Hello,

We build vertical furnaces for 300 mm wafers and lease them to chip plants. We need a wafer transport robot with five forks, 300 a year. It takes wafers from a carrier and sets them in the furnace's boat, all five at once or one alone.

The furnaces run day and night and move from plant to plant. Blades get broken, and whoever is on shift replaces them. A new blade must not lose its fork's height and tilt setting. A power cut or emergency stop in mid-swing must do no harm. Nothing may shed particles onto the wafers.

Carriers have a slot pitch of 10 mm, our boats anything from 7.5 to 15 mm. At every station the wafers' centres lie 500 mm from the robot's turning axis. The stations lie within a half turn, which may take 2 s, with the forks respaced meanwhile. For service we need 280 degrees in all. The forks must go out, or in, within 2 s. The robot must find out which carrier slots are filled, and whether each fork holds a wafer.

A wafer weighs 125 g and our alumina blade the same. Under both, the wafer's centre may sink 0.5 mm. The blade's tang is 34 mm wide and 1.5 mm thick, and the wafer's centre lies 184 mm ahead of the tang's rear end.

With the forks drawn in, the body must stay within 300 mm of the axis and the wafers within 360 mm. Limits without blades are 350 mm overall height and 22 kg.

The robot stands on our lift arm, held by four M5 screws from below in two rows 150 mm apart, with the axis midway. The holes are 186 mm apart in the rear row and 86 mm in the front one; one hole of each row lies 54.5 mm to the near side of the axis. Ahead of the front row, 60 mm is free below the mounting faces.

Supply is 24 V DC, at most 10 A for the motors. Drivers and safety relays sit in our cabinet.

A machining and sheet-metal shop will build it, without moulds or casting dies.

## Design

## What the stations ask of the axes

Drawn in, a wafer may reach 360 mm from the axis. I put its centre at 170 mm, so its edge sweeps 170 + 150 = 320 mm. The stations then need 330 mm of travel; I give 340 mm.

Five loaded forks carry 5 × 0.25 = 1.25 kg. One fork sees 2.45 N at the wafer's centre, far ahead of anything that can hold it, so stiffness governs the forks, not strength. The blade bends too: if it is 1.5 mm thick throughout and some 290 mm long, its 125 g make it about 74 mm wide on average. The wafer's 1.23 N, 162 mm ahead of the holder, then sinks it 1.23 × 162³/(3 × 370,000 × 21) = 0.22 mm. The blade's own 0.0042 N/mm, on the 268 mm that stand out of the holder, adds 0.0042 × 162² × (6 × 268² − 4 × 268 × 162 + 162²)/(24 × 370,000 × 21) = 0.17 mm there, which makes 0.4 mm in all.

One wafer or five means two separate movements outward: the middle fork alone, and the other four as a group. The lift is the furnace's, so the robot has a swivel, two slides, a pitch change and a small slide for slot mapping.

## Choices that set the layout

| Question | Chosen | Weighed against it | Why that loses |
|---|---|---|---|
| Reaching out | two straight slides, back to back on one wall | two folding arms | shoulder, elbow and wrist in series each take a share of the 0.5 mm sag |
| | | telescopic slides | a single stage needs 340 + 116 + 42 = 498 mm of rail, which fits a 300 mm radius; a second stage only adds play |
| Driving the slides | toothed belts | ball screws | a greased screw would run the whole stroke below the wafers |
| Spacing the forks | two screws with right- and left-hand threads | scissor linkage | pin play adds up from fork to fork |
| | | a motor for each fork | four axes must agree to keep even spacing |
| Turning | motor beside a hollow hub | motor in line below it | a 100 mm motor would hang where the lift arm is and block the cables' way |
| Cables through the swivel | spiral that winds and unwinds | slip ring | its brushes wear and shed dust |

## Swivel: a half turn in 2 s, and a stop before the pins

A crossed roller bearing, 35 × 95 × 15 mm, sits in the frame plate. With all forks out, about 4.8 kg of carriages at 195 mm and 1.25 kg at 510 mm give 15.4 N m. On the 66 mm track that counts as 2 × 15.4/0.066 = 470 N, against 22.3 kN static.

The servo has a 25:1 gearhead and a 16-to-60-tooth belt, 93.75:1 in all. I estimate the turning inertia at 0.56 kg m². At 6 rad/s² and 2 rad/s, a half turn takes 3.14/2 + 2/6 = 1.9 s and needs 0.56 × 6 = 3.4 N m; the drive is rated 7 N m.

The worst stop is from the top speed of 240°/s, which is allowed only with both slides home. Relay and brake take 50 ms, or 12°. The brake then gives 0.08 × 93.75 = 7.5 N m against ½ × 0.56 × 4.19² = 4.9 J, another 38°. An end sensor goes dark 56° before each stop pin, so 50° is enough. Beyond that sensor only 30°/s is allowed, which leaves 0.08 J for the pin, or 0.13 J with the slides out, of the 0.45 J it bears.

## Slides under a closed deck

A 10 mm base plate and an upright spine form the base. Each face of the spine carries a size 15 miniature rail against a milled shoulder. The two blocks of a carriage stand 116 mm apart. The blades and wafers of four forks, 340 mm ahead of the carriage's middle, put 9.8 × (340 + 58)/116 = 34 N on the front block. Their steel holders and sliders, 1.3 kg some 105 mm ahead, add 12.8 × (105 + 58)/116 = 18 N. That makes 52 N, against its 4.61 kN rating.

The side plates rise through slots beside the deck, with 1.5 mm of air on each side. The slides' rails and belts stay under the deck.

Each motor drives through 20:60 teeth and a 24-tooth main pulley of 11.5 mm pitch radius. The rated 40 N needs 40 × 11.5/3 = 153 N mm at the motor, whose low-speed torque is 440 N mm. Moving 4.8 kg at 1 m/s² takes about 5 N plus seal drag. At 250 mm/s, 340 mm takes 1.36 + 0.25 = 1.6 s.

A dog on the single carriage stands 2 mm in front of the head's bumper. If the four forks overtake the single one, they push it along instead of striking it.

## Five forks, evenly spaced from 7.5 to 15 mm

The middle fork stays at its height. One screw of 1 mm lead moves its two neighbours, one of 2 mm lead the outer two, and one belt turns both at the same speed. The spacing therefore stays even at any setting. The full change moves an outer fork 15 mm, or 1.2 s at 12.5 mm/s. Upper and lower forks balance each other on their screws, so this axis has no brake.

At 7.5 mm pitch a blade clamp passes the holder above it with 7.5 − 3.3 − 3 = 1.2 mm to spare. The sliders' fingers are 4 mm thicker behind their roots, where the neighbours leave room.

## A blade seat meant to keep its setting

Each holder hangs on two cone-point screws 22 mm apart, which set height and tilt; two more screws clamp it. For a blade change the holder comes off the cones, and they keep their setting. Roll is set by a shim under each edge of the tang, 28.6 mm apart: 0.02 mm more on one side rolls the blade 0.7 mrad.

A fibre sensor beside each holder looks for the wafer. A light beam between two arms scans the carrier. It reaches 228 + 145 = 373 mm, past the wafers' near edge at 350 mm.

## Pieces for 300 robots a year

| Pieces | Material | Process | What it asks of the shape |
|---|---|---|---|
| Plates, spine, carriages, mapping slider, bearing blocks | aluminium 6061-T6, anodised | milling | inside corners rounded for the cutter, few set-ups |
| Holders, the forks' sliders, single arm | stainless steel 303 | milling | the same as in aluminium |
| Cross bar, uprights, motor stool, slide dog | aluminium 6061-T6 | sawn from flat bar, drilled; cross bar and uprights also grooved | plain bar sections |
| Deck panels, blade clamps, small plates | aluminium 5052-H32 | laser | flat |
| Covers, mapping arms | stainless steel 304, 1 mm | laser, brake; end covers also rolled | 1 mm inside radius, relief at bend ends |
| Hub, shafts | stainless steel 303 | turning | hub's belt teeth milled afterwards |
| Columns of the head | aluminium 6061-T6, anodised | turning | a spigot and a thread at each end |
| Harness spool, hub bush | acetal | turning | smooth cones for the cables |
| Tang shims | stainless steel 304 | laser | one outline for all thicknesses |
| Junction board | FR4 | etched, soldered | a plain rectangle with four screw holes |

Motors, belts, pulleys, rails, bearings, lead screws, sensors and plugs are bought.

## Cables

Six cables pass a clamp on the frame, wind in an upright band round the swivel axis and rise through the hub's 30 mm bore. An acetal cone wedges them in the hub, so they don't flex above it. A rolling flat cable, 13 × 2 mm, serves each carriage at a 22 mm radius.

## Building and servicing

The frame is built first, with ribs, bearing, hub, motor and belt. The base is built on the bench with shafts, spine, rails and motors, then bolted to the hub, and the harness is clamped. The pitch unit is built separately and mounted as one head. Before the hood closes, the top fork is set by a spirit level and the others to gauge blocks from it. Slotted holes in bearing blocks and motor mounts tension the belts.

## Check against the brief

| Target | Verdict |
|---|---|
| One wafer or five | met with a limit: the single fork may go out alone only while the other four are empty, since its side plate would meet their wafers; whether that is enough has to be asked |
| Pitch 7.5 to 15 mm | met, with 0.25 mm more to each stop |
| Centres at 500 mm | met, 510 mm |
| Half turn in 2 s, forks respaced | met by calculation, 1.9 s and 1.2 s, with the stations inside the 209° between the slow zones |
| 280° in all | met, 316°; the last 54° or so at each end runs at 30°/s |
| Forks out or in within 2 s | 1.6 s calculated; to be tested, as stepper torque falls with speed |
| Slot mapping, wafer on each fork | to be tested; the bottom fork's sensor looks only about 8 mm inside the wafer's edge |
| Sag 0.5 mm | missed by estimate, and to be tested: 0.11 to 0.16 mm without the give of guide and blade, 0.5 to 0.55 mm with the blade's 0.4 mm. That blade leaves only 0.1 mm for the rest, and the 7.5 mm pitch has no room for much thicker parts, so holders, sliders and single arm are of steel, nearly three times as stiff as aluminium, which would give 0.3 to 0.45 mm, or 0.7 to 0.85 mm with the blade. Since the guides give as well, the blade must bend less too: its drawing has to show that it does, or the furnace maker has to agree to a stiffer one. The model has no stiffer blade |
| Blade change keeps height and tilt | not shown: the cones stay set, but how closely a holder returns to them has to be measured; a new tang's thickness shifts height and roll, so each new blade needs its shims picked beforehand |
| Power cut, emergency stop | 50° of 56° by calculation; to be tested. Only friction holds the wafers: from 240°/s the braked stop takes √(17.6² + 13.4²) × 0.17 = 3.8 m/s², a coefficient of 0.38, which isn't proven; loaded forks need a lower speed limit, or blades that hold the wafer |
| No particles on wafers | to be tested; the covers round the swivel's belt leave a narrow gap and two windows open, and the head with its pitch screws is open toward the forks, where it needs a shield or extraction |
| Body 300 mm, wafers 360 mm | met, 271 and 320 mm |
| Height 350 mm | met, 309 mm over the screw heads |
| 60 mm below the mounting faces | met by the motor box, 51 mm; the servo's plug hangs on its lead below the front rib and must be laid clear of the lift arm |
| 22 kg | estimate 20 kg, 1.1 kg of it because holders, sliders and single arm are of steel instead of aluminium; to be weighed |
| Lift arm's holes, blade tang | holes met, rows 150 mm apart with 186 and 86 mm between holes; tang open: its pocket is also 34 mm wide, with 2.1 mm corner radii, and must get play and relieved corners |
| 24 V, 10 A | met: 2.8 + 0.25 + 2 × 1.7 + 2 × 0.67 = 7.8 A |
| No moulds or casting dies | met |
| Running day and night | life unknown; the harness bends its 4 mm cables to a 15 mm radius. Cables, belts and nuts have to be worked out for the furnace's moves a day, a figure still to be asked for |
| Moving from plant to plant | open: without power only the swivel is braked; the slides need transport locks, which the model lacks |

design.py (build123d, millimetres) builds the pieces and their assembly, and ends with product, the parts list, where each made piece names the folder of its shop programs. Its other words: bodies: what moves as one, the first standing still; joins: how the copies of a body hold; joints: a tree, each at 0 in the pose drawn; stops: copies that meet at the end of a range; couples: gears, screws, belts and cables; cables: drawn only; order: each copy with the way it comes from, and how far; show: about six seconds of the product at work; stands: false if it is held, hung or bolted down; mounted: what a wall, door or bench holds; part_of: the larger machine; yearly: how many are made in a year; spec: the ratings, loads, sizes and flows of such a product; drives: what moves each axis; tools: tool points with their payload; tolerances: datums, sizes and fits that matter, by piece. Part 1 of 5:

FILE: design.py
"""Five-fork wafer transport robot for a vertical furnace: swivel, two slides, pitch change and mapping slide.

x runs along the base toward the fork tips, and the swivel axis is x = y = 0. The near side is -y; "side" is -1 for it and 1 for the far one.
Plates and covers that occur once are drawn about the swivel axis at their working height; all other pieces about their own origin.
"""
import math
from dataclasses import dataclass
from functools import cache, cached_property

from build123d import *


NEAR, FAR = -1, 1
SIDES = (NEAR, FAR)
UP, DOWN, AHEAD, BACK = (0, 0, 1), (0, 0, -1), (1, 0, 0), (-1, 0, 0)

# Sheet covers
SHEET = 1
BEND_R = 1
SEAM = 1.2  # a wall ends this far inside the outer face of its neighbour
LEAD_IN, PRESS, SLIP = 0.4, 0.01, 0.02  # the chamfer of a seat; how much a press seat is under its pin or bearing, and a locating one over

# Heights
Z_RIB, Z_TROUGH, Z_BOSS, Z_PLATE, Z_FRAME = 51, 55, 80, 90, 103
Z_BASE, Z_FLOOR, Z_DECK = 130, 140, 205

# Frame
SKEW = 2
FRAME_NEAR, FRAME_FAR, FRAME_NOSE, NOSE_FAR = -59, 136, 170, 61
RIB_X, RIB_T = 75, 10
RIB_IN, RIB_OUT = RIB_X - RIB_T / 2, RIB_X + RIB_T / 2
RIB_SCREW_Y = {"rear": (-46, 123), "front": (-46, 40)}
HOST_HOLE_Y = {"rear": (-54.5, 131.5), "front": (-54.5, 31.5)}  # M5, for the furnace's elevator arm
BOSS_HALF, BOSS_FAR, Z_CABLE_WAY = 54, 81, 97
TROUGH_HALF, TROUGH_NEAR, TROUGH_FAR = 26, -53, 127
HANGER_T, HANGER_HALF, HANGER_STEM = 8, 40, 24.5
HANGER_Y = (TROUGH_NEAR + SHEET + HANGER_T / 2, TROUGH_FAR - SHEET - HANGER_T / 2)
BOX_REAR, BOX_FRONT, BOX_NEAR, BOX_FAR = 82, 168, -32, 27
BOX_OUTLET = (137, 12)  # x and z of the cable hole
TROUGH_NOTCH = (22, 5, 2.5)  # x, width, depth
WIRE_D, WIRE_LANE, WIRE_NIP = 4, 4.5, 0.3  # the hub's cables are fluoropolymer robot cable; their spacing in the base; a clamp squeezes them so much
BAND = {"earth": 3, **dict.fromkeys(("mapping", "pitch feed", "trunk", "single slide", "four-fork slide"), WIRE_D)}  # the six are laced side by side
BAND_W = sum(BAND.values())
HARNESS_CLAMP_X, HARNESS_Y, HARNESS_CLAMP_H, HARNESS_CLAMP_L, HARNESS_SCREW_Y = 50, 103, 7, 38, 15.5
FENCE_Y, FENCE_FRONT, FENCE_REAR, FENCE_TOP = 57, 151, -62, 128
FENCE_WINDOW, FENCE_SLOT = (16, 110), (52.5, 60, 106)
FENCE_BACK, FENCE_CORNER, FENCE_FOOT = (FENCE_REAR - 12, 22), (-46, FENCE_Y + SHEET), (9, 21, 9)  # the foot: from and to along the slant, reach
FENCE_FRONT_SCREW = (FENCE_FRONT - 6.5, 25)
STOP_PIN_X, STOP_PIN_Y, STOP_PIN_D, STOP_PIN_SEAT, STOP_PIN_L = 161, 50, 6, 5.98, 35
SWIVEL_RANGE = (-172, 144)  # the pins stand 2.5 degrees past each end

# Swivel drive
RING_BORE, RING_OD, RING_W, RING_TRACK, RING_INNER_PCD, RING_OUTER_PCD = 35, 95, 15, 66, 45, 83
Z_RING = 92
Z_HUB = Z_RING + RING_W
HUB_BORE, HUB_SHOULDER, HUB_FLANGE, HUB_NECK, HUB_SPIGOT = 30, 58, 98, 78, 36
HUB_SCREW_X, HUB_SCREW_Y, HUB_DOWEL_X = 19, 27, 33
Z_SWIVEL_BELT, HUB_FACE = 115, 11
Z_FLAG = Z_SWIVEL_BELT + HUB_FACE / 2
SLOW_ZONE, PAST_RANGE = 54, 0.5  # an end sensor goes dark so many degrees before the limit; the limit lies so far past the range
SENSOR_AT = [180 + k * SLOW_ZONE / 4 for k in (-3, -1, 3)]  # round the hub: home, plus end, minus end
FLAG_R, FLAG_SCREW_R = 55, 42.2
FLAG_HALF_ANGLE = (360 - (SWIVEL_RANGE[1] - SWIVEL_RANGE[0]) - 2 * PAST_RANGE + SLOW_ZONE) / 2
FLAG_AT = SENSOR_AT[1] + SKEW - (SWIVEL_RANGE[1] + PAST_RANGE - SLOW_ZONE) - FLAG_HALF_ANGLE
SENSOR_BLOCK_X, SENSOR_BLOCK_T, SENSOR_BLOCK_W, SENSOR_BLOCK_H = 62.5, 6, 26, 22
MOUNT_T, MOUNT_HALF_X, MOUNT_HALF_Y, MOUNT_SCREW_X, MOUNT_SCREW_Y = 5, 22, 53, 14, 47
PINION_SHAFT_L, PINION_FLATS = 20, (0, 90)  # the gearhead's shaft, and the angles of its flats; a set screw for each lies sunk in a groove of the hubless pinion
GROOVE_R, GROOVE_SUNK, GROOVE_TIP_R = 1.5, 0.6, 0.45  # HTD 5M, zero-backlash form: the groove's arc, how deep its centre lies, the rounding of the tips

# The harness's clock spring under the hub
CHAMBER_D, COIL_PITCH, COIL_TURNS, Z_COIL = 76, 6, 4, 68  # the frame's bore round the spiral; from turn to turn; the turns, with the helix; the spiral's floor
COIL_R = CHAMBER_D / 2 - WIRE_D / 2 - 0.2
OUTLET_AT, OUTLET_W, TONGUE_R = 165, 6.5, 2.5  # where the band leaves the chamber, between two of the bearing's screws; the width of its channel
Z_HELIX, HELIX_R, HELIX_LEAD, HELIX_EASE, LEVEL_EASE = 124, 10.5, 32, 30, 24  # the cables twist down from the hub's top; over so much of their way they ease in and level off
WEDGE = ((8.6, 109), (9.95, Z_HUB - 5))  # radius and height of the cables' middle at each end of the cones that nip them
SPOOL_R, SPOOL_FLANGE_T, SPOOL_GRIP, BUSH_FLANGE, BUSH_PRESS = 35, 2, 18, (34, 2), 0.08

# Base
END_R, BASE_HALF, NOSE_HALF, NOSE_X = 268, 77, 65, 133
RECESS_Y, RECESS_REAR, RECESS_DEPTH = 53, -129, 2.5
Z_FLANGE = Z_BASE + RECESS_DEPTH - SHEET
RIM_BEVEL, RIMS = 1, (((RECESS_REAR, NOSE_X + 2), BASE_HALF + 0.3), ((NOSE_X + 17, 253), NOSE_HALF + 0.3))  # chamfers that clear the covers' bends: depth; x from and to, y
SPINE_HALF, SPINE_FOOT = 6, 7.5  # at the rails, and below them
CHANNEL_DEPTH, CHANNEL_HALF, LANE_X, LANE_Y = WIRE_D - WIRE_NIP, 13, 38, (33, 43.5)  # the hub's cables pass under the belts in a channel, and turn in two lanes
GUARD_Y, GUARD_SCREW, GUARD_BAY_R = (12, 29), (28, 25.5), 19.5
HUB_ARCH = (-20, 20, 14)  # in the spine: from, to, height
EARTH_AT = (0, -39.5, Z_FLOOR - CHANNEL_DEPTH)
SPINE_SCREW_X = (-259, -230.5, -202, -104, -45, 45, 104, 180, 249.5, 261)
SPINE_DOWEL_X, DOWEL_FLOAT, DOWEL_DEPTH = (-150, 150), 1, 5
CABLE_GATE, GATE_Y, GATE_DEPTH = (53, 94), 41, 2.5  # the channel in which leads cross under spine and belts
BLOCK_X, Z_END_BLOCK, Z_END_COVER = 255, 178, 197
DECK_HALF, DECK_R, DECK_T, DECK_SCREW_X = 74, 263, 2, (10, 122, 232)
BULGE_Y, BULGE_LOW, BULGE_TOP, BULGE_END, SLOT_Y = 94, 160, 197.5, 249, 84
SKIRT_FRONT, Z_COVER_SCREW, COVER_SCREW_X, NOSE_RETURN = 155, 154.5, (-88, 127), 256
HOUSING_Y, HOUSING_LOW, HOUSING_TOP = 132, 116.5, 173
HOUSING_REAR, HOUSING_CHAMFER, HOUSING_STEP, HOUSING_FRONT = -249, (-230.5, 98), (-166, -156, 104), -117
STANDOFF_X, STANDOFF_Z, STANDOFF_L = -163, (143, 160), 65
BASE_STOP = (-165, -47)
ACCESS_HOLES, ACCESS_D = ((-59, 29), (-54, -29)), 7  # the swivel brings them over the screws of its sensors and belt covers
STOP_D, STOP_H, STOP_STUD_L = 8, 14, 8
BUMPER_Y, BUMPER_H = 30, 3

# Slides
STROKE, OVERRUN = 340, 2
Z_RAIL, Z_SHAFT, Z_MOTOR = 188, 158, 150
MAIN_BELT_Y, FIRST_BELT_Y, BEARING_BLOCK_Y, BEARING_SPAN = 16, 52.5, 35.5, 13
BLOCK_FOOT, BLOCK_SCREW_X, BLOCK_ADJUST = 6, 18.5, 1.3
BEARING_FLANGE_D, BEARING_FLANGE_T = 18, 1.1  # F688
MOTOR_PLATE_Y, MOTOR_PLATE_T, MOTOR_PLATE_HALF, MOTOR_PLATE_Z = 58, 8, 29, (117.5, 171)
MOTOR_FACE_Y = MOTOR_PLATE_Y + MOTOR_PLATE_T
SHAFT_D, SHAFT_FLAT, SHAFT_IN, SHAFT_OUT = 8, 0.5, 9, 57
CARRIAGE_X, CARRIAGE_HALF, GUIDE_X, PAD_T = -170, 80, 58, 6.5
WEB_LOW, WEB_TOP, WEB_Y = 186, 194, 76
JAW_HALF, JAW_IN, JAW_OUT, JAW_SCREW = 15, 9, 32, (9, 27)
Z_VANE, BELT_NIP = 156, 0.2  # the jaw squeezes the belt so much
SIDE_PLATE_Y, SIDE_PLATE_SCREW_X, Z_SIDE_STEP = 82, (-245, -195, -145, -95), 208.5
CABLE_GROOVE_X, CABLE_GROOVE_W, CABLE_GROOVE_DEPTH, GROOVE_COVER_W, GROOVE_COVER_TOP = -107, 14, 3, 22, 208
FLAT_W, FLAT_T, STRANDS = 13, 2, 6  # the self-supporting flat cable to each carriage, of shielded three-core strands; it rolls at a radius of 22, eleven times its thickness
RIBBON_X, RIBBON_RISE = 61, (70, 170)  # where the near one crosses the base; y and z at which it rises and turns toward the board
LOOP_Y, LOOP_FIXED_X, LOOP_MOVING_X, CLAMP_H, CLAMP_GAP = 51, 43, -125, 4, 1.8
DOG_REAR, DOG_FRONT, DOG_Y, DOG_SCREW_X = CARRIAGE_X + CARRIAGE_HALF, -75, 39, (-86.5, -78.5)  # the single carriage's stop against the head
BOARD_AT, BOARD_L, BOARD_W, BOARD_T, BOARD_HOLE, SPACER_H = (146, 46.5), 100, 34, 1.6, (46, 13), 5
SOCKETS = {  # on the junction board: x, y, ways
    "single wafer": (-36, -9, 4),
    **{name: (10 * k - 25, -9, 3) for k, name in enumerate(("single home", "four-fork home", "receiver", "emitter", "single limit", "four-fork limit", "mapping home"))},
    "trunk": (-25, 10, 16), "pitch feed": (-2, 10, 10), "head": (22, 10, 18),
}

# Mapping slide
MAP_STROKE = 145  # the beam gets 13 past the edge of a 300 mm wafer that the forks reach at full stroke
MAP_RAIL_X, MAP_Y, MAP_GUIDE_X, MAP_SCREW_Y, Z_MAP_SCREW, MAP_MOTOR_X, MAP_BRACKET_T = 167.5, -56, 94.5, -58, 162, 70, 8
SLIDER_STEP, SLIDER_LOW, SLIDER_TOP, SLIDER_SKIRT = 137, 135, 155.5, (67, 74)
MAP_PLATE_X, MAP_PLATE_Y, MAP_PLATE_T, EAR_FRONT, EAR_TOP = (80.5, 109.5), (-71.5, -45), 3.5, 86.3, 173
PROXIMITY, MAP_SENSOR_AT, MAP_TARGET_X, MAP_STOP_Y = (20, 8, 5), (90, -71), 102, -46
CLIP_Y, CLIP_X, CLIP_REACH, CLIP_T, CLIP_EYE = -38.5, 160, 10, 1.5, 1.9  # the beam's two leads roll between two clips at a radius of 16
CLIP_TURN, CLIP_AHEAD = 60, 0.4  # two more lead them there: one on the near post, and one over the lead screw, turned and set ahead on the near ear
BEAM_LEAD_D = 2  # along the uprights and the cross bar they are nipped in grooves as deep as they are thick
POST_X, POST_T, POST_Y, POST_TOP = 188, 10, 108, 167
POST_SCREW_Z, POST_DOWEL_Z, POST_DOWEL_L = (142.2, 148.3), (137.7, 152.8), 16
BAR_LOW, BAR_TOP, BAR_HALF, BAR_SCREW_Y = 123, 129, 86.5, (71.5, 80)
UPRIGHT_Y, UPRIGHT_T, UPRIGHT_Z = 102, 6, (143.5, 196)
UPRIGHT_SCREW_Z, ARM_SCREW_Z = (147, 160), (177.5, 191)
ARM_TIP, ARM_LOW, ARM_TOP, BEAM_X, Z_BEAM = 232, 202, 212, 228, 206

# Head
Z_TIER, PITCH, PITCH_MIN, PITCH_MAX, PITCH_OVERRUN = 254, 12, 7.5, 15, 0.25
WAFER_X, PAYLOAD = 170, 0.25  # the centre of a wafer on its blade, which puts the shortest needle 8 inside its edge; the kilograms of both
HEAD_LOW, HEAD_FLOOR, HEAD_ROOF, HEAD_TOP, FIN_GRIP = 210, 218, 299, 306, 3.5
HEAD_REAR, HEAD_FRONT, HEAD_FAR, ROOF_NEAR, ROOF_X = -245, -95, 45, -70, (-195, -89, -80)
HEAD_SCREW_X = (-205, -175, -131.5, -122.5)
SLIT_X, SLIT_L, PIN_HOLE = -236.5, 19, (-97.5, 207.5)
HOOD_Y, HOOD_REAR, HOOD_BEND, HOOD_TIP, HOOD_TOP = 83, -158, -65, (-44, 60), 297.5
HOOD_LIP_FRONT, HOOD_NOTCH_X = -97, (-134, -103)
CAP_Y, CAP_CREST, CAP_SHOULDER, CAP_FRONT, CAP_SCREW_X = 80, -205, 285, -104, (-189, -165, -154, -134)
AMP_BOX_Y, AMP_BOX_FRONT, AMP_BOX_LOW, AMP_BOX_TOP = 110, -160, 217, 266
HOLDER_T, HOLDER_REAR, HOLDER_FRONT, TAIL_HALF, WING_REAR, WING_FAR, SEAT_REAR, SEAT_HALF, SEAT_Z = 6, -62, 8, 16, -20, 33, -14, 25, 1
FINGER_SCREW_X, FINGER_TIP, FINGER_T, SLIDER_T = (-42, -28), -23, 10, 5.5
FINGER_ROOT, FINGER_WIDE, STIFFENER = -48, 38, 4  # behind its root a finger is so wide, and so much thicker than its holder
# A holder hangs on two cone-point screws in off-centre seats: the front one lifts it and the rear one presses its tail down, 0.5 a turn
LEVEL_X, LEVEL_SEAT_D, LEVEL_OFFSET, LEVEL_FLOAT = (-35, -57), 3.6, 0.55, 0.5  # it floats so far up and down on its clamp screws
BRIDGE_X, BRIDGE_RELIEF = (-45, -29, 5), 0.8  # rear, step, tip
BLADE_SCREWS = (-3, 13, 41)  # x of the pattern's middle, pitch along and across
TANG_HALF, TANG_POCKET = 17, 1.6  # for a blade's tang 1.5 thick, on a shim under each edge
TANG_SHIM, SHIM_EAR = (17, 5, 0.3), (2, 6)  # length, width, thickness; how far outside the pocket the bay for its ear lies, and the bay's diameter
BAR_REAR, BAR_FRONT, BAR_IN, BAR_OUT, BAR_LAND = -26, 19, 42, 52, (9.5, 0.3)
FIBRE_Y, FIBRE_Z = -47.5, -0.6  # the needle's top lies 1.05 under the blade's
BAR_SCREW_X, TOP_BAR_SCREW_X, BAR_SET_X, TIP_X, LOW_TIP_X, FIBRE_HEAD_L = 4, -17.5, 12.5, 45, 37, 50

# Pitch unit
FIN_X, FIN_REAR, FIN_FRONT, FIN_HALF, FIN_SHOULDER = -118, -144, -105, 6, 7  # FIN_X is the rails' line
FIN_SCREW_X, FIN_DOWEL_X, FIN_NOTCH = (-133, -125), (-140, -109), (-137.5, 286)
LUG_REAR, LUG_FRONT, LUG_HALF, LEDGE_Y, LEDGE_HALF, RELIEF_R = -133, -107, 9.5, 9, 7.5, 2.1
Z_PITCH_RAIL, ROOF_POCKET, FLOOR_POCKET = 255, 3.5, 3
LEAD_X, LEAD_Y, LEAD_D, JOURNAL_D = -146, 27, 6, 4
JOURNAL_SHORT, JOURNAL_TAP = 0.4, 4.5  # a journal ends inside its bearing, so that its screw clamps the inner ring through a solid stack to the shoulder
WAVE_WASHER, WAVE_ROOM = (7, 8.8, 0.15, 0.85), 0.6  # bore, outside, thickness, free height; its room over an upper bearing, whose outer ring slides in the roof
OUTER_LEAD, INNER_LEAD, MAP_LEAD = 2, 1, 6
INNER_OFFSET, TOP_OFFSET = 8.5, 2  # the blocks of the inner sliders and of the top one stand this far outside their tiers
BOSS_H, BOSS_HALF_X, NUT_D, NUT_FLANGE, NUT_SCREW = 8, 14, 9, 3.5, 9
Z_PITCH_BELT, Z_PITCH_MOTOR, SHIM_T = 294.5, 285, 1
STOOL_X, STOOL, STOOL_SCREW_Y, STOOL_PLATE_T, STOOL_ADJUST = -217, (15, 30), 9, 3, 3
HOME_Y, VANE_T = -50, 2
HEAD_SOCKET_AT, HEAD_SOCKET_SCREW = (-148, -55), 16
COLUMNS, COLUMN_D, COLUMN_SPIGOT = ((-186, -45), (-112, 37)), 10, 8
AMP_L, AMP_W, AMP_T, AMP_AT, AMP_HOLE, SHELF_T = 70, 32, 10, (-204, -84), (14, 12), 3
AMP_LEAD_X, SINGLE_AMP_AT = -222, (-165, 231)
ARM_SCREW_X, ARM_REAR, ARM_THICK_Y, ARM_SHOULDER = (-136, -122, -82), -89, 36, 2
EYE_X, EYE_D, EYE_REAR, EYE_FAR = -93.5, 2.4, -96.5, 28  # an eye behind the single arm keeps its fibre within the tier

# Bought parts
THREAD_PITCH = {2: 0.4, 2.5: 0.45, 3: 0.5, 4: 0.7, 5: 0.8}
CLEARANCE = {2: 2.4, 2.5: 2.9, 3: 3.4, 4: 4.5, 5: 5.5}
COUNTERBORE = {2: 4.2, 2.5: 5.2, 3: 6.2, 4: 8, 5: 9.5}
CAP, PAN, BUTTON, FLUSH, GRUB, CONE = "ISO4762", "ISO7045", "ISO7380", "ISO10642", "ISO4026", "ISO4027"
CROSS, THIN = "countersunk screw with cross recess", "ultra-low head screw with cross recess"
CAP_HEAD = {2: (3.8, 1.5), 2.5: (4.5, 2), 3: (5.5, 2.5), 4: (7, 3), 5: (8.5, 4)}  # head diameter, key
SMALL_KEY = {2.5: 1.5, 3: 2, 4: 2.5}
BALL_688, BALL_684 = (8, 10.6, 16, 5), (4, 5.6, 9, 4)  # bore, inner ring's rim, outside, width
NEMA_17, NEMA_11 = (42, 31, 3, 4.5, 22), (28, 23, 2.5, 3.5, 22)  # flange, hole pitch, thread, its depth, pilot
MOTOR_PLUG, HEAD_PLUG, PLUG_SUNK = (5, 2, 6, 9), (9, 2, 6, 9), 3  # ways in a row, their pitch, width, length; how deep a plug sits in its socket
HARNESS_PLUG, SWIVEL_PLUG = (13, 2.8, 10, 16), (5, 3.8, 10, 32)
SWIVEL_SOCKETS = (4.3, -4.3)  # the servo has one for power and brake, and one for its encoder: so far above the middle of its cover
SWIVEL_CASE, SLIDE_CASE = (NEMA_17, 100, 18, (0, 1, 0)), (NEMA_17, 60, 16, UP)  # flange, length, the encoder's share of it, the way the cable leaves its plug
PITCH_CASE, MAP_CASE = (NEMA_11, 52, 12, (0, 1, 0)), (NEMA_11, 44, 12, (0, -1, 0))
CABLE_TIE_BUNDLE = 4.4  # the three leads of the swivel's sensors
CABLE_TIE_W = 2.5  # strap width
CABLE_TIE_T = 1  # strap thickness
CABLE_TIE_HEAD_L = 5  # head length, along the strap
CABLE_TIE_HEAD_W = 4.7  # width over all, across the head or its screw eye
CABLE_TIE_HEAD_H = 3.6  # head height, outward from the bundle
CABLE_TIE_HOLE = 0  # screw hole in the eye, 0 without one
CABLE_TIE_EYE_T = 0  # thickness of the eye, 0 without one


@dataclass(frozen=True)
class Guide:
    """A miniature profile rail and its block."""
    width: float
    height: float
    pitch: float
    sink: float
    top: float
    gap: float
    block: tuple
    steel: float
    holes: tuple
    deep: float


GUIDE_15 = Guide(15, 10, 40, 4.5, 16, 4, (42.1, 32), 26.7, (20, 25), 4)
GUIDE_9 = Guide(9, 6.5, 20, 3.5, 10, 2, (28.9, 20), 18.9, (10, 15), 3)
MAIN_RAIL, PITCH_RAIL, MAP_RAIL = (500, 13), (93, 4), (176, 9)  # length, holes


@dataclass(frozen=True)
class Belt:
    """A toothed belt round two or three pulleys. land and back lie inside and outside the pitch line; tooth: depth, half width at root and at tip."""
    pitch: float
    land: float
    back: float
    tooth: tuple
    width: float
    teeth: int
    wheels: tuple
    spread: float = 0  # between the second and a third pulley
    shift: float = 0  # of the teeth along the loop

    def radius(self, k):
        return self.wheels[k] * self.pitch / (2 * math.pi)

    def spots(self, span):
        return [Vector(0, 0), Vector(span, self.spread / 2), Vector(span, -self.spread / 2)][:len(self.wheels)]

    def legs(self, span):
        """Clockwise from each pulley to the next: the angle at which the belt leaves, the straight, and the wrap that follows."""
        spots, count = self.spots(span), len(self.wheels)
        gaps = [(spots[(k + 1) % count] - spots[k], self.radius(k) - self.radius((k + 1) % count)) for k in range(count)]
        angles = [math.atan2(gap.Y, gap.X) + math.acos(step / gap.length) for gap, step in gaps]
        return [(angles[k], math.sqrt(gap.length ** 2 - step ** 2), (angles[k] - angles[(k + 1) % count]) % math.tau * self.radius((k + 1) % count)) for k, (gap, step) in enumerate(gaps)]

    @cached_property
    def centres(self):
        span = self.teeth * self.pitch / 2
        for _ in range(40):
            span += (self.teeth * self.pitch - sum(run + wrap for _, run, wrap in self.legs(span))) / 2
        return span

    def point(self, s, h):
        """The point s along the loop, clockwise from where it leaves the first pulley, and h outside the pitch line."""
        spots = self.spots(self.centres)
        for k, (angle, run, wrap) in enumerate(self.legs(self.centres)):
            if s >= run + wrap and k + 1 < len(spots):
                s -= run + wrap
                continue
            if s > run:
                k = (k + 1) % len(spots)
                angle, s = angle - (s - run) / self.radius(k), 0
            r = self.radius(k) + h
            return spots[k].X + r * math.cos(angle) + s * math.sin(angle), spots[k].Y + r * math.sin(angle) - s * math.cos(angle)

    def wheel(self, k, near):
        """Where pulley k sits in the belt's own frame, turned so that it meshes, with its set screw close to the angle near."""
        legs = self.legs(self.centres)
        ahead = self.pitch / 2 + self.shift - sum(run + wrap for _, run, wrap in legs[:k])
        angle, step = math.degrees(legs[k][0] - ahead / self.radius(k)), 360 / self.wheels[k]
        return Location(self.spots(self.centres)[k], (0, 0, angle + step * round((near - angle) / step)))


HTD_5M, HTD_5M_FILLET = (5, 0.57, 1.17, (2.06, 1.49, 1.49)), 0.43  # its teeth are round, with a fillet at the root
HTD_3M, GT2 = (3, 0.38, 0.8, (1.15, 0.8, 0.4)), (2, 0.25, 0.38, (0.7, 0.5, 0.22))  # the teeth of these two have straight flanks
SWIVEL_BELT = Belt(*HTD_5M, 9, 85, (60, 16))
MAIN_BELT = Belt(*HTD_3M, 9, 334, (24, 24), shift=-0.5)  # five teeth lie on each side of a jaw's middle
FIRST_BELT = Belt(*GT2, 6, 78, (60, 20))
PITCH_BELT = Belt(*GT2, 4, 100, (20, 20, 20), 2 * LEAD_Y)  # round the motor and both screws
SWIVEL_MOTOR_X = SWIVEL_BELT.centres
HUB_TIP_R = SWIVEL_BELT.radius(0) - SWIVEL_BELT.land
SHAFT_X = MAIN_BELT.centres / 2
MOTOR_X = math.sqrt(FIRST_BELT.centres ** 2 - (Z_SHAFT - Z_MOTOR) ** 2) - SHAFT_X
PITCH_MOTOR_X = LEAD_X - PITCH_BELT.centres
Z_BELT_BACK = Z_SHAFT + MAIN_BELT.radius(0) + MAIN_BELT.back
Z_BELT_LAND = Z_SHAFT + MAIN_BELT.radius(0) - MAIN_BELT.land + BELT_NIP
PAD_Y = SPINE_HALF + GUIDE_15.top
SLIDER_Y = FIN_HALF + GUIDE_9.top
PITCH_ENDS = (PITCH_MIN - PITCH_OVERRUN, PITCH_MAX + PITCH_OVERRUN)


# ---------------------------------------------------------------- features

BELOW, ABOVE = (Align.CENTER, Align.CENTER, Align.MAX), (Align.CENTER, Align.CENTER, Align.MIN)
FREE, CORNER, RELIEF = "free", "corner", "relief"  # how a bend ends: at the blank's edge, at a box corner, or inside the blank


def seat(at, way, x_dir=None):
    """A place whose -z points the way a screw goes in."""
    return Location(Plane(origin=at, x_dir=x_dir, z_dir=-Vector(way)))


def seats(way, points, on=Location()):
    return tuple(on * seat(p, way) for p in points)


def grid(along, across, z=0):
    return [(i * along / 2, k * across / 2, z) for i in (-1, 1) for k in (-1, 1)]


def circle(radius, count, z, start=0):
    return [(radius * math.cos(a), radius * math.sin(a), z) for a in (math.radians(start + 360 * k / count) for k in range(count))]


def outline(*corners, mode=Mode.ADD):
    """Adds a polygon to the sketch; a third number rounds that corner."""
    face = Face(Wire.make_polygon([c[:2] for c in corners]))
    for x, y, radius in (c for c in corners if len(c) == 3):
        face = face.fillet_2d(radius, [face.vertices().sort_by_distance((x, y, 0))[0]])
    add(face, mode=mode)


def symmetric(*half):
    """The corners of an outline that is symmetric about its first axis, from those on one side."""
    return [*half, *((c[0], -c[1], *c[2:]) for c in reversed(half))]


def slab(xs, ys, zs, mode=Mode.ADD):
    """A box between two values on each axis."""
    with Locations(tuple(sum(v) / 2 for v in (xs, ys, zs))):
        Box(*(abs(b - a) for a, b in (xs, ys, zs)), mode=mode)


def bore(places, d, depth, chamfer=0.0):
    """A plain hole below each place, with a lead-in."""
    with Locations(*places):
        Cylinder(d / 2, depth, align=BELOW, mode=Mode.SUBTRACT)
        if chamfer:
            Cone(d / 2, d / 2 + chamfer, chamfer, align=BELOW, mode=Mode.SUBTRACT)


def drilled(places, d, depth):
    """A blind hole that ends in the drill's point."""
    bore(places, d, depth)
    with Locations(*[p * Pos(0, 0, -depth) for p in places]):
        Cone(0, d / 2, 0.3 * d, align=BELOW, mode=Mode.SUBTRACT)


def threads(places, d, depth):
    """Blind threads, with the core hole two pitches deeper."""
    bore(places, d, depth)
    drilled(places, round(d - THREAD_PITCH[d], 2), depth + 2 * THREAD_PITCH[d])


def dowel_holes(places, d, depth):
    """Reamed, with the drilled hole a little deeper."""
    bore(places, d, depth, LEAD_IN)
    drilled(places, round(d - 0.2, 1), depth + 0.6)


def dowel_slot(place, d):
    """The seat of a dowel that only aims: it floats along x."""
    with BuildSketch(Plane(place), mode=Mode.PRIVATE) as slot:
        SlotCenterToCenter(2 * DOWEL_FLOAT, d + SLIP)
    extrude(slot.sketch, -DOWEL_DEPTH, mode=Mode.SUBTRACT)


def dowel_seats(xs, z, d):
    """For two dowels on the x axis: a hole that places, and a slot that only aims."""
    dowel_holes([Pos(xs[0], 0, z)], d + SLIP, DOWEL_DEPTH)
    dowel_slot(Pos(xs[1], 0, z), d)


def clearance(name, sunk=0.0, piece=Location(), only=slice(None)):
    """The holes that a set of screws passes through. sunk: depth of the counterbore; piece: where the piece stands."""
    screws = SCREWS[name]
    places = [piece.inverse() * p for p in screws.seats[only]]
    bore(places, CLEARANCE[screws.d], screws.grip, 1.12 * screws.d - CLEARANCE[screws.d] / 2 if screws.kind in (FLUSH, CROSS) else 0)
    if sunk:
        bore([p * Pos(0, 0, sunk) for p in places], COUNTERBORE[screws.d], sunk)


def tapped(name, through=0.0, piece=Location(), only=slice(None)):
    """The threads that a set of screws goes into: blind, or through so much metal."""
    screws = SCREWS[name]
    places = [piece.inverse() * p * Pos(0, 0, -screws.grip) for p in screws.seats[only]]
    if through:
        bore(places, screws.d, through)
    else:
        threads(places, screws.d, math.ceil(2 * (screws.length - screws.grip + 1.5 * THREAD_PITCH[screws.d])) / 2)


def htd_wheel(k):
    """The outline of a wheel of the swivel's belt, with a groove on the x axis."""
    tip = SWIVEL_BELT.radius(k) - SWIVEL_BELT.land
    with BuildSketch(mode=Mode.PRIVATE) as wheel:
        Circle(tip)
        with PolarLocations(tip - GROOVE_SUNK, SWIVEL_BELT.wheels[k]):
            Circle(GROOVE_R, mode=Mode.SUBTRACT)
        fillet(wheel.vertices().filter_by(lambda corner: abs(Vector(corner).length - tip) < 0.001), GROOVE_TIP_R)
    return wheel.sketch


def panel(inward, *corners):
    """The first face of a sheet part, by the corners of its outside."""
    face = Face(Wire.make_polygon(corners))
    add(Solid.extrude(face, Vector(inward) * SHEET))
    return face, Vector(inward)


def flange(parent, *corners, ends=(FREE, FREE)):
    """Bends a flange from a face of a sheet part. The corners are those of the unrounded outside, and the first two lie on the fold."""
    face, inward = parent
    a, b, c = (Vector(p) for p in corners[:3])
    along, length = (b - a).normalized(), (b - a).length
    onward = along.cross(inward)
    onward = -onward if face.is_inside((a + b) / 2 + onward * 0.2) else onward
    leg = (c - b - along * (c - b).dot(along)).normalized()
    angle, closing = onward.get_angle(leg), leg.dot(inward) > 0
    setback = (BEND_R + SHEET * closing) * math.tan(math.radians(angle / 2))
    hinge = Axis(a - onward * setback + inward * (BEND_R + SHEET if closing else -BEND_R), onward.cross(leg))
    leg_inward = inward.rotate(Axis((0, 0, 0), hinge.direction), angle)

    def strip(start, end, way, depth, side):
        return Solid.extrude(Face(Wire.make_polygon([a + along * start, a + along * end, a + along * end + way * depth, a + along * start + way * depth])), side * SHEET)

    past = [3 * SHEET * (end == CORNER) for end in ends]
    cuts = [strip(-past[0], length + past[1], -onward, setback, inward)]
    cuts += [strip(at, at + SHEET, -onward, setback + SHEET, inward) for at, end in zip((-SHEET, length), ends) if end == RELIEF]
    add(cuts, mode=Mode.SUBTRACT)
    short = [(BEND_R + 1.5 * SHEET) * (end == CORNER) for end in ends]
    root = [a + along * s - onward * setback for s in (short[0], length - short[1])]
    section = Face(Wire.make_polygon([*root, root[1] + inward * SHEET, root[0] + inward * SHEET]))
    child = Face(Wire.make_polygon(corners))
    add([Solid.revolve(section, angle, hinge), *(Solid.extrude(child, leg_inward * SHEET) - strip(-500, 500, leg, setback, leg_inward)).solids()])
    return child, leg_inward


def strip_from(a, b, reach):
    """The corners of a square-ended flange on the fold a to b."""
    return a, b, Vector(b) + Vector(reach), Vector(a) + Vector(reach)


def turned(*profile):
    """Revolves a half section (radius, z) about z."""
    with BuildSketch(Plane.XZ) as section:
        outline(*profile)
    revolve(section.sketch.faces(), Axis.Z)


# ---------------------------------------------------------------- places

FRAME = Rot(0, 0, SKEW)
HALF_TURN = Rot(0, 0, 180)
FACING = {NEAR: Location(), FAR: HALF_TURN}  # a piece drawn for the near side serves the far one turned round


def facing_out(side, x, y, z, x_dir=AHEAD):
    """A place on that side of the base whose z points outward."""
    return seat((x, side * y, z), (0, -side, 0), x_dir)


def heading(place):
    """The angle of a place's x axis about z."""
    x = Plane(place).x_dir
    return math.degrees(math.atan2(x.Y, x.X))


def motor_socket(case, rise=0.0):
    """Where a right-angle plug sits on a motor's encoder cover"""
    size, length, encoder, way = case
    return seat((size[0] / 2 + MOTOR_PLUG[3] - PLUG_SUNK, 0, encoder / 2 - length + rise), AHEAD, way)


RING = FRAME * Pos(0, 0, Z_RING)
SWIVEL_MOTOR = FRAME * Pos(SWIVEL_MOTOR_X, 0, Z_FRAME)
SWIVEL_LOOP = FRAME * Pos(0, 0, Z_SWIVEL_BELT)
PINION = SWIVEL_LOOP * SWIVEL_BELT.wheel(1, 0)
HUB_MESH = heading(SWIVEL_LOOP * SWIVEL_BELT.wheel(0, 0))
HANGERS = [FRAME * Pos(0, y, Z_BOSS) for y in HANGER_Y]
SENSOR_BLOCKS = [FRAME * Rot(0, 0, angle) * Pos(SENSOR_BLOCK_X, 0, Z_FRAME) for angle in SENSOR_AT]
SWIVEL_SENSORS = [block * seat((0, 0, Z_FLAG + SHEET / 2 - Z_FRAME), AHEAD, (0, 1, 0)) for block in SENSOR_BLOCKS]
FENCE_SCREWS_AT = [(-25, 117), (4, 114.5)]
FENCE_SLANT = seat((FENCE_BACK[0], -FENCE_BACK[1], Z_FRAME), DOWN, (FENCE_CORNER[0] - FENCE_BACK[0], FENCE_BACK[1] - FENCE_CORNER[1], 0))
HARNESS_CLAMP = FRAME * seat((HARNESS_CLAMP_X, HARNESS_Y, Z_CABLE_WAY), UP, AHEAD)
OUTLET = Rot(0, 0, OUTLET_AT) * Pos(COIL_R, 0, 0) * Rot(0, 0, -90)  # on the frame; x runs along the band
OUTLET_CHANNEL = OUTLET * Pos(0, CHAMBER_D / 2 - COIL_R - OUTLET_W / 2)
SPOOL_STEM, STEM_L = seat((0, 0, Z_FLOOR + HUB_ARCH[2]), UP), Z_FLOOR + HUB_ARCH[2] - WEDGE[0][1]
SENSOR_TIE, SENSOR_WAY_Y = FRAME * Location((98, 78, 76), (0, 0, 53)), 84.5  # on the leads of the swivel's sensors; where they cross the frame

RAILS = [facing_out(s, 0, SPINE_HALF, Z_RAIL) for s in SIDES]
GUIDES = [facing_out(s, CARRIAGE_X + k * GUIDE_X, SPINE_HALF, Z_RAIL) for s in SIDES for k in (-1, 1)]
CARRIAGES = [Pos(CARRIAGE_X, 0, 0) * FACING[s] for s in SIDES]
MAIN_LOOPS = [facing_out(NEAR, -SHAFT_X, -s * MAIN_BELT_Y, Z_SHAFT) for s in SIDES]
HUBS_OUT = (Location(), Rot(180, 0, 0))
FIRST_LOOPS = [seat((-SHAFT_X, s * FIRST_BELT_Y, Z_SHAFT), (0, s, 0), (MOTOR_X + SHAFT_X, 0, Z_MOTOR - Z_SHAFT)) for s in SIDES]
DRIVE_PULLEYS = [loop * MAIN_BELT.wheel(0, angle) * out for angle, loop, out in zip((100, 90), MAIN_LOOPS, HUBS_OUT)]
IDLER_PULLEYS = [loop * MAIN_BELT.wheel(1, 90) * out for loop, out in zip(MAIN_LOOPS, HUBS_OUT)]
LARGE_PULLEYS = [loop * FIRST_BELT.wheel(0, heading(loop.inverse() * main)) for loop, main in zip(FIRST_LOOPS, DRIVE_PULLEYS)]
MOTOR_PULLEYS = [loop * FIRST_BELT.wheel(1, 90 * s) for s, loop in zip(SIDES, FIRST_LOOPS)]
SLIDE_MOTORS = [seat((MOTOR_X, s * MOTOR_FACE_Y, Z_MOTOR), (0, s, 0), AHEAD) for s in SIDES]
BEARING_BLOCKS = [Pos(k * SHAFT_X, s * BEARING_BLOCK_Y, Z_FLOOR) for k in (-1, 1) for s in SIDES]
SHAFT_BEARINGS = [facing_out(way * s, k * SHAFT_X, way * BEARING_BLOCK_Y - BEARING_SPAN / 2, Z_SHAFT) for k in (-1, 1) for s in SIDES for way in (1, -1)]
SLIDE_SENSORS = [facing_out(s, x, SPINE_FOOT, Z_VANE, (s, 0, 0)) for s in SIDES for x in (CARRIAGE_X, CARRIAGE_X + STROKE + JAW_HALF + OVERRUN / 2)]  # home; limit
ENDS = (Location(), HALF_TURN)
BUMPERS = [end * seat((BLOCK_X, s * BUMPER_Y, (WEB_LOW + WEB_TOP) / 2), AHEAD) for end in ENDS for s in SIDES]
GUARDS = [Pos(x, 0, Z_FLOOR) * FACING[s] for x in (0, sum(CABLE_GATE) / 2) for s in SIDES]
GROOVE_COVERS = [Pos(CABLE_GROOVE_X, 0, WEB_TOP) * FACING[s] for s in SIDES]
STANDOFFS = [facing_out(s, STANDOFF_X, MOTOR_FACE_Y, z) for s in SIDES for z in STANDOFF_Z]
FIXED_CLAMPS = [Pos(LOOP_FIXED_X, s * LOOP_Y, Z_FLOOR) for s in SIDES]
MOVING_CLAMPS = [Pos(LOOP_MOVING_X, s * LOOP_Y, WEB_LOW) * Rot(180, 0, 0) for s in SIDES]
BOARD = Pos(*BOARD_AT, Z_FLOOR + SPACER_H)

MAP_RAIL_AT, MAP_GUIDE = Pos(MAP_RAIL_X, MAP_Y, Z_FLOOR), Pos(MAP_GUIDE_X, MAP_Y, Z_FLOOR)
MAP_MOTOR = seat((MAP_MOTOR_X, MAP_SCREW_Y, Z_MAP_SCREW), BACK, (0, 1, 0))
MAP_NUT = seat((EAR_FRONT, MAP_SCREW_Y, Z_MAP_SCREW), AHEAD, (0, 1, 0))
MAP_SENSOR = Pos(*MAP_SENSOR_AT, Z_FLOOR)
SLIDER_FRONT = POST_X - POST_T / 2
MAP_RANGE = (NOSE_X + BUMPER_H - SLIDER_STEP, MAP_STROKE)
MAP_BUMPER = seat((NOSE_X, -72, SLIDER_LOW + 1.8), BACK)
MAP_STOP = Pos(MAP_PLATE_X[1] + MAP_STROKE + STOP_D / 2, MAP_STOP_Y, Z_FLOOR)
EAR_X = (MAP_PLATE_X[0] + EAR_FRONT) / 2
CLIPS = [Pos(CLIP_X, CLIP_Y, Z_FLOOR) * HALF_TURN, Pos(EAR_X, CLIP_Y, EAR_TOP),
         Pos(EAR_X + CLIP_AHEAD, MAP_SCREW_Y - NUT_SCREW, EAR_TOP) * Rot(0, 0, -CLIP_TURN) * Pos(0, CLIP_REACH), Pos(POST_X, -sum(SLIDER_SKIRT) / 2, SLIDER_TOP)]
POSTS = [Pos(POST_X, 0, 0) * FACING[s] for s in SIDES]
UPRIGHTS = [POSTS[0] * Pos(0, y, 0) for y in (0, 2 * UPRIGHT_Y - UPRIGHT_T)]  # both have their groove in front
BEAM_HEADS = [facing_out(s, BEAM_X, UPRIGHT_Y + SHEET, Z_BEAM) for s in SIDES]
BEAM_SCREW_X, BEAM_LEAD_X, BEAM_LEAD_Y = (-10, -5), -14.5, 94

TIERS = (2, 1, 0, -1, -2)  # from the top; 0 is the single fork
FORKS = (2, 1, -1, -2)
TIER = {k: Pos(0, 0, Z_TIER + k * PITCH) for k in TIERS}
HAND = {k: 1 if k > 0 else -1 for k in FORKS}  # upper or lower
FORK_SIDE = {k: NEAR if abs(k) == 2 else FAR for k in FORKS}
FINGER_SIDE = {k: NEAR if k else FAR for k in TIERS}
BLOCK_Z = {2: TOP_OFFSET, 1: INNER_OFFSET, -1: -INNER_OFFSET, -2: 0}  # above its tier
BOSS_Z = {**BLOCK_Z, 2: 0}
PITCH_RAILS = [facing_out(s, FIN_X, FIN_HALF, Z_PITCH_RAIL, UP) for s in SIDES]
PITCH_GUIDES = [TIER[k] * facing_out(FORK_SIDE[k], FIN_X, FIN_HALF, BLOCK_Z[k], UP) for k in FORKS]
NUTS = [TIER[k] * seat((LEAD_X, FORK_SIDE[k] * LEAD_Y, BOSS_Z[k] - HAND[k] * BOSS_H / 2), (0, 0, -HAND[k]), AHEAD) for k in FORKS]
PITCH_LOOP = Pos(PITCH_MOTOR_X, 0, Z_PITCH_BELT)
LEAD_PULLEYS = [PITCH_LOOP * PITCH_BELT.wheel(2, -90), PITCH_LOOP * PITCH_BELT.wheel(1, 90)]
PITCH_PULLEY = PITCH_LOOP * PITCH_BELT.wheel(0, 0)
PITCH_MOTOR = seat((PITCH_MOTOR_X, 0, Z_PITCH_MOTOR), DOWN, (0, -1, 0))
LEAD_BEARINGS = [Pos(LEAD_X, s * LEAD_Y, z) for s in SIDES for z in (HEAD_FLOOR - BALL_684[3], HEAD_ROOF)]
SHIMS = [Pos(LEAD_X, s * LEAD_Y, z) for z in (HEAD_FLOOR, HEAD_ROOF - SHIM_T) for s in SIDES]  # between an inner ring and the shoulder or the pulley
WAVE_WASHERS = [Pos(LEAD_X, s * LEAD_Y, HEAD_ROOF + BALL_684[3]) for s in SIDES]  # they press the screws down into their lower bearings: no end play
PITCH_SENSORS = [seat((LEAD_X, HOME_Y, HEAD_ROOF), UP, (0, 1, 0)), seat((FIN_REAR, 0, Z_TIER - 2 * PITCH_MIN + BOSS_H / 2 + PITCH_OVERRUN), AHEAD, UP)]  # home, near the widest pitch; limit, past the closest
PITCH_BUMPER = seat((FIN_X, -SLIDER_Y - 6, HEAD_ROOF), UP)
PITCH_STOP = facing_out(NEAR, FIN_REAR + 4.5, FIN_SHOULDER, Z_TIER + 2 * PITCH_ENDS[0] - BOSS_H / 2 - STOP_D / 2)
HEAD_BUMPER = seat((HEAD_FRONT, DOG_Y, (HEAD_LOW + HEAD_FLOOR) / 2), BACK)
HEAD_SOCKET = Pos(*HEAD_SOCKET_AT, HEAD_FLOOR)
SOCKET_PLUG = seat((6 + HEAD_PLUG[3] - PLUG_SUNK, 0, 5), AHEAD, (0, -1, 0))  # in the head's socket
MOTOR_PLUGS = [SWIVEL_MOTOR * motor_socket(SWIVEL_CASE, SWIVEL_SOCKETS[0]), *(motor * motor_socket(SLIDE_CASE) for motor in SLIDE_MOTORS), MAP_MOTOR * motor_socket(MAP_CASE),
               PITCH_MOTOR * motor_socket(PITCH_CASE), SWIVEL_MOTOR * motor_socket(SWIVEL_CASE, SWIVEL_SOCKETS[1])]
AMPLIFIERS = [Pos(*AMP_AT, HEAD_FLOOR + SHELF_T + k * AMP_T) for k in range(4)]
SINGLE_AMPLIFIER = seat((SINGLE_AMP_AT[0], WEB_Y, SINGLE_AMP_AT[1]), (0, 1, 0), AHEAD)
AMP_HOLES = [(k * AMP_HOLE[0], AMP_HOLE[1]) for k in (-1, 1)]
DOWELS = [Pos(HUB_DOWEL_X, 0, Z_BASE - 5.5), *(Pos(x, 0, Z_FLOOR - 4.5) for x in SPINE_DOWEL_X)]
CLINCH_NUTS = [*(FRAME * seat((x, s * (FENCE_Y - SHEET), z), (0, s, 0)) for s in SIDES for x, z in FENCE_SCREWS_AT),
               *(seat((x, s * (BASE_HALF - SHEET), Z_COVER_SCREW), (0, s, 0)) for s in SIDES for x in COVER_SCREW_X)]
SMALL_DOWELS = [Pos(x, 0, HEAD_FLOOR - 4.5) for x in FIN_DOWEL_X]
POST_DOWELS = seats(BACK, [(POST_X + POST_T / 2, -sum(SLIDER_SKIRT) / 2, z) for z in POST_DOWEL_Z])  # on the near post's face
TANG_SHIMS = [TIER[k] * Pos(BLADE_SCREWS[0], 0, SEAT_Z - TANG_POCKET) * FACING[s] for k in TIERS for s in SIDES]
HARNESS_PLUGS = [FRAME * Location(at, (180, 0, -turn)) for at, turn in (((113, 101, 64), 98), ((163, 97, 64), 76), ((160, 56, 58), 50))]
SWIVEL_PLUGS = [FRAME * seat((86, 127, 42), (1, 0.25, 0), (-0.25, 1, 0)), FRAME * seat((124, 44, 62), UP, AHEAD)]
SINGLE_COVER_X, SINGLE_COVER_Z = (-215, -97), (212, 248.5)
PHOTO_SENSORS = [*SWIVEL_SENSORS, *SLIDE_SENSORS, *PITCH_SENSORS]
PHOTO_HOLES = [(-9.5, 0, 2), (9.5, 0, 2)]


# ---------------------------------------------------------------- screws

@dataclass(frozen=True)
class Screws:
    """A set of like screws. grip: what lies between the head and the start of the thread."""
    kind: str
    d: float
    length: float
    grip: float
    seats: tuple


def on_each(places, way, points):
    return tuple(s for place in places for s in seats(way, points, place))


def from_outside(y, spots, sides=SIDES):
    """Seats at (x, z) on the near and far face, for screws that go in toward the middle."""
    return tuple(facing_out(s, x, y, z) for s in sides for x, z in spots)


def rail_holes(guide, rail):
    return [((k - (rail[1] - 1) / 2) * guide.pitch, 0, guide.height - guide.sink) for k in range(rail[1])]


def set_screws(pulleys, start, z):
    return on_each(pulleys, BACK, [(start + 3, 0, z)])


RIB_H = Z_PLATE - Z_RIB
COVER_Y = BASE_HALF + SHEET
BOARD_HOLES = grid(2 * BOARD_HOLE[0], 2 * BOARD_HOLE[1], BOARD_T)
CLAMP_HOLES = [(0, k * 10.5, CLAMP_H) for k in (-1, 1)]
CONE_TIP = 0.75  # the flat on the point of an M3 cone-point screw
LEVEL_TIP_Y = TAIL_HALF - (LEVEL_SEAT_D - CONE_TIP) / 2 + LEVEL_OFFSET
SCREWS = {
    "Rib screw": Screws(CROSS, 4, 50, RIB_H, seats(UP, [(x, y, Z_RIB) for x, rib in ((-RIB_X, "rear"), (RIB_X, "front")) for y in RIB_SCREW_Y[rib]], FRAME)),
    "Ring screw": Screws(CAP, 4, 20, RING_W - 4.4, seats(DOWN, circle(RING_OUTER_PCD / 2, 8, RING_W - 4.4, 22.5), RING)),
    "Hub screw": Screws(CAP, 4, 20, 10, seats(DOWN, circle(RING_INNER_PCD / 2, 8, Z_HUB + 10))),
    "Flag screw": Screws(PAN, 3, 6, SHEET, seats(DOWN, circle(FLAG_SCREW_R, 3, Z_FLAG + SHEET, FLAG_AT))),
    "Gearhead screw": Screws(FLUSH, 3, 8, MOUNT_T, seats(DOWN, grid(NEMA_17[1], NEMA_17[1], MOUNT_T), SWIVEL_MOTOR)),

    "Mount screw": Screws(CAP, 4, 16, MOUNT_T, seats(DOWN, grid(2 * MOUNT_SCREW_X, 2 * MOUNT_SCREW_Y, MOUNT_T), SWIVEL_MOTOR)),
    "Pinion set screw": Screws(GRUB, 4, 6, 0, on_each([PINION * Rot(0, 0, angle) for angle in PINION_FLATS], BACK, [(SHAFT_D / 2 - SHAFT_FLAT + 6, 0, 0)])),
    "Sensor block screw": Screws(CAP, 3, 30, SENSOR_BLOCK_H, on_each(SENSOR_BLOCKS, DOWN, [(SENSOR_BLOCK_T / 2, k * 4.5, SENSOR_BLOCK_H) for k in (-1, 1)])),
    "Sensor screw": Screws(CAP, 3, 6, 2, on_each(PHOTO_SENSORS, DOWN, PHOTO_HOLES)),
    "Belt cover screw": Screws(PAN, 3, 6, SHEET, seats(DOWN, [(x, s * y, Z_FRAME + SHEET) for s in SIDES for x, y in ((35, FENCE_Y - 6.5), FENCE_FRONT_SCREW)], FRAME)),
    "Belt cover lap screw": Screws(PAN, 3, 5, SHEET, tuple(FRAME * s for s in from_outside(FENCE_Y + SHEET, FENCE_SCREWS_AT))),
    "Rear cover screw": Screws(PAN, 3, 6, SHEET, seats(DOWN, [(sum(FENCE_FOOT[:2]) / 2, 3.5 - FENCE_FOOT[2], SHEET)], FRAME * FENCE_SLANT)),
    "Harness clamp screw": Screws(CAP, 3, 12, HARNESS_CLAMP_H, seats(DOWN, [(0, k * HARNESS_SCREW_Y, HARNESS_CLAMP_H) for k in (-1, 1)], HARNESS_CLAMP)),
    "Spool screw": Screws(CAP, 3, 25, SPOOL_GRIP, seats(UP, [(0, 0, WEDGE[0][1] - SPOOL_GRIP)])),
    "Hanger screw": Screws(CAP, 3, 10, 5, on_each(HANGERS, UP, [(k * 34, 0, -5) for k in (-1, 1)])),
    "Trough screw": Screws(PAN, 3, 6, SHEET, tuple(FRAME * seat((x, y, 65), (0, way, 0)) for y, way in ((TROUGH_NEAR, 1), (TROUGH_FAR, -1)) for x in (-20, 20))),
    "Box screw": Screws(BUTTON, 3, 6, SHEET, seats(UP, [(x, y, Z_PLATE - SHEET) for y in (BOX_NEAR - 6, BOX_FAR + 6) for x in (105, 145)], FRAME)),
    "Harness bracket screw": Screws(PAN, 3, 6, SHEET, seats(BACK, [(RIB_OUT + SHEET, 124, z) for z in (74, 85)], FRAME)),
    "Base screw": Screws(CAP, 5, 16, 5, seats(DOWN, grid(2 * HUB_SCREW_X, 2 * HUB_SCREW_Y, Z_BASE + 5))),
    "Spine screw": Screws(CAP, 4, 12, 5.5, seats(UP, [(x, 0, Z_FLOOR - 5.5) for x in SPINE_SCREW_X])),
    "Rail screw": Screws(CAP, 3, 10, 5.5, on_each(RAILS, DOWN, rail_holes(GUIDE_15, MAIN_RAIL))),
    "End block screw": Screws(CAP, 4, 12, 6, on_each(ENDS, BACK, [(BLOCK_X + 6, 0, z) for z in (183, 192)])),
    "End cover screw": Screws(BUTTON, 3, 6, SHEET, on_each(ENDS, BACK, [(END_R + SHEET, 0, z) for z in (156, 171)])),
    "Deck screw": Screws(FLUSH, 2.5, 8, DECK_T, on_each(ENDS, DOWN, [(x, 0, Z_DECK + DECK_T) for x in DECK_SCREW_X])),
    "Bearing block screw": Screws(CAP, 3, 12, BLOCK_FOOT, on_each(BEARING_BLOCKS, DOWN, [(k * BLOCK_SCREW_X, 0, BLOCK_FOOT) for k in (-1, 1)])),
    "Main pulley set screw": Screws(GRUB, 3, 3, 0, set_screws(DRIVE_PULLEYS + IDLER_PULLEYS, SHAFT_D / 2 - SHAFT_FLAT, 9.5)),
    "Large pulley set screw": Screws(GRUB, 3, 3, 0, set_screws(LARGE_PULLEYS, SHAFT_D / 2 - SHAFT_FLAT, 7.25)),
    "Motor pulley set screw": Screws(GRUB, 3, 3, 0, set_screws(MOTOR_PULLEYS, 2, 7.25)),
    "Slide motor screw": Screws(CAP, 3, 8, 4.5, on_each(SLIDE_MOTORS, DOWN, grid(NEMA_17[1], NEMA_17[1], 4.5))),
    "Motor plate screw": Screws(CAP, 3, 16, MOTOR_PLATE_T, from_outside(MOTOR_FACE_Y, [(MOTOR_X + k * 25, Z_BASE + 3.5) for k in (-1, 1)])),
    "Carriage screw": Screws(CAP, 3, 10, PAD_T, on_each(GUIDES, DOWN, grid(*GUIDE_15.holes, GUIDE_15.top + PAD_T))),
    "Jaw screw": Screws(CAP, 3, 30, WEB_TOP - Z_BELT_BACK, on_each(CARRIAGES, DOWN, [(k * JAW_SCREW[0], -JAW_SCREW[1], WEB_TOP) for k in (-1, 1)])),
    "Side plate screw": Screws(CAP, 4, 16, 6.5, from_outside(SIDE_PLATE_Y + 0.5, [(x, (WEB_LOW + WEB_TOP) / 2) for x in SIDE_PLATE_SCREW_X])),
    "Cable clamp screw": Screws(FLUSH, 3, 10, CLAMP_H, on_each(FIXED_CLAMPS + MOVING_CLAMPS, DOWN, CLAMP_HOLES)),
    "Groove cover screw": Screws(BUTTON, 3, 6, SHEET, on_each(GROOVE_COVERS, DOWN, [(k * 5.5, 11 - WEB_Y, SHEET) for k in (-1, 1)])),
    "Dog screw": Screws(CAP, 3, 16, SIDE_PLATE_Y - WEB_Y, from_outside(SIDE_PLATE_Y, [(x, HEAD_BUMPER.position.Z) for x in DOG_SCREW_X], [FAR])),
    "Guard screw": Screws(BUTTON, 3, 6, SHEET, on_each(GUARDS, DOWN, [(k * GUARD_SCREW[0], -GUARD_SCREW[1], SHEET) for k in (-1, 1)])),
    "Earth screw": Screws(PAN, 3, 5, 0, seats(DOWN, [EARTH_AT])),
    "Board screw": Screws(PAN, 3, 12, SPACER_H + BOARD_T, seats(DOWN, BOARD_HOLES, BOARD)),
    "Flange screw": Screws(THIN, 3, 6, SHEET, seats(UP, [(x, s * y, Z_FLANGE) for s in SIDES for x, y in ((-120, 63.5), (-10, 63.5), (60, 63.5), (243, 60))])),
    "Side cover screw": Screws(PAN, 3, 5, SHEET, from_outside(COVER_Y, [(x, Z_COVER_SCREW) for x in COVER_SCREW_X])),
    "Housing screw": Screws(PAN, 3, 8, 2 * SHEET, from_outside(HOUSING_Y + SHEET, [(STANDOFF_X, z) for z in STANDOFF_Z])),
    "Housing foot screw": Screws(PAN, 3, 8, 2 * SHEET, from_outside(COVER_Y + SHEET, [(HOUSING_FRONT + 6, 137.2)])),
    "Mapping rail screw": Screws(CAP, 3, 8, 3, seats(DOWN, rail_holes(GUIDE_9, MAP_RAIL), MAP_RAIL_AT)),
    "Mapping slider screw": Screws(CAP, 3, 6, MAP_PLATE_T, seats(DOWN, grid(*GUIDE_9.holes, GUIDE_9.top + MAP_PLATE_T), MAP_GUIDE)),
    "Mapping bracket screw": Screws(CAP, 3, 10, 4, seats(UP, [(MAP_MOTOR_X + MAP_BRACKET_T / 2, MAP_SCREW_Y + dy, Z_FLOOR - 4) for dy in (-4, 10)])),
    "Mapping motor screw": Screws(CAP, 2.5, 8, 5, seats(DOWN, grid(NEMA_11[1], NEMA_11[1], 5), MAP_MOTOR)),
    "Nut screw": Screws(CAP, 3, 8, 5, on_each(NUTS, DOWN, [(k * NUT_SCREW, 0, 5) for k in (-1, 1)])),
    "Mapping nut screw": Screws(CAP, 3, 8, NUT_FLANGE, seats(UP, [(k * NUT_SCREW, 0, -NUT_FLANGE) for k in (-1, 1)], MAP_NUT)),
    "Mapping sensor screw": Screws(BUTTON, 3, 10, PROXIMITY[2], seats(DOWN, [(-3, 0, PROXIMITY[2])], MAP_SENSOR)),
    "Clip screw": Screws(BUTTON, 3, 6, CLIP_T, on_each(CLIPS, DOWN, [(0, -CLIP_REACH, CLIP_T)])),
    "Post screw": Screws(CAP, 3, 16, POST_T, seats(BACK, [(POST_X + POST_T / 2, -sum(SLIDER_SKIRT) / 2, z) for z in POST_SCREW_Z])),
    "Cross bar screw": Screws(CROSS, 3, 10, BAR_TOP - BAR_LOW, on_each(POSTS, UP, [(0, -y, BAR_LOW) for y in BAR_SCREW_Y])),
    "Upright screw": Screws(CAP, 3, 10, 4.5, from_outside(UPRIGHT_Y + 4.5, [(POST_X, z) for z in UPRIGHT_SCREW_Z])),
    "Mapping arm screw": Screws(BUTTON, 3, 6, SHEET, from_outside(UPRIGHT_Y + SHEET, [(POST_X, z) for z in ARM_SCREW_Z])),
    "Beam head screw": Screws(PAN, 2, 4, SHEET, on_each(BEAM_HEADS, UP, [(x, 0, -SHEET) for x in BEAM_SCREW_X])),
    "Head screw": Screws(CAP, 3, 10, 3, from_outside(WEB_Y + 3, [(x, (HEAD_LOW + HEAD_FLOOR) / 2) for x in HEAD_SCREW_X], [NEAR])),
    "Fin screw": Screws(CAP, 3, 12, FIN_GRIP, tuple(seat((x, 0, z), way) for z, way in ((HEAD_FLOOR - FIN_GRIP, UP), (HEAD_ROOF + FIN_GRIP, DOWN)) for x in FIN_SCREW_X)),
    "Column screw": Screws(FLUSH, 4, 16, 5, tuple(seat((x, y, z), way) for z, way in ((HEAD_LOW, UP), (HEAD_TOP, DOWN)) for x, y in COLUMNS)),
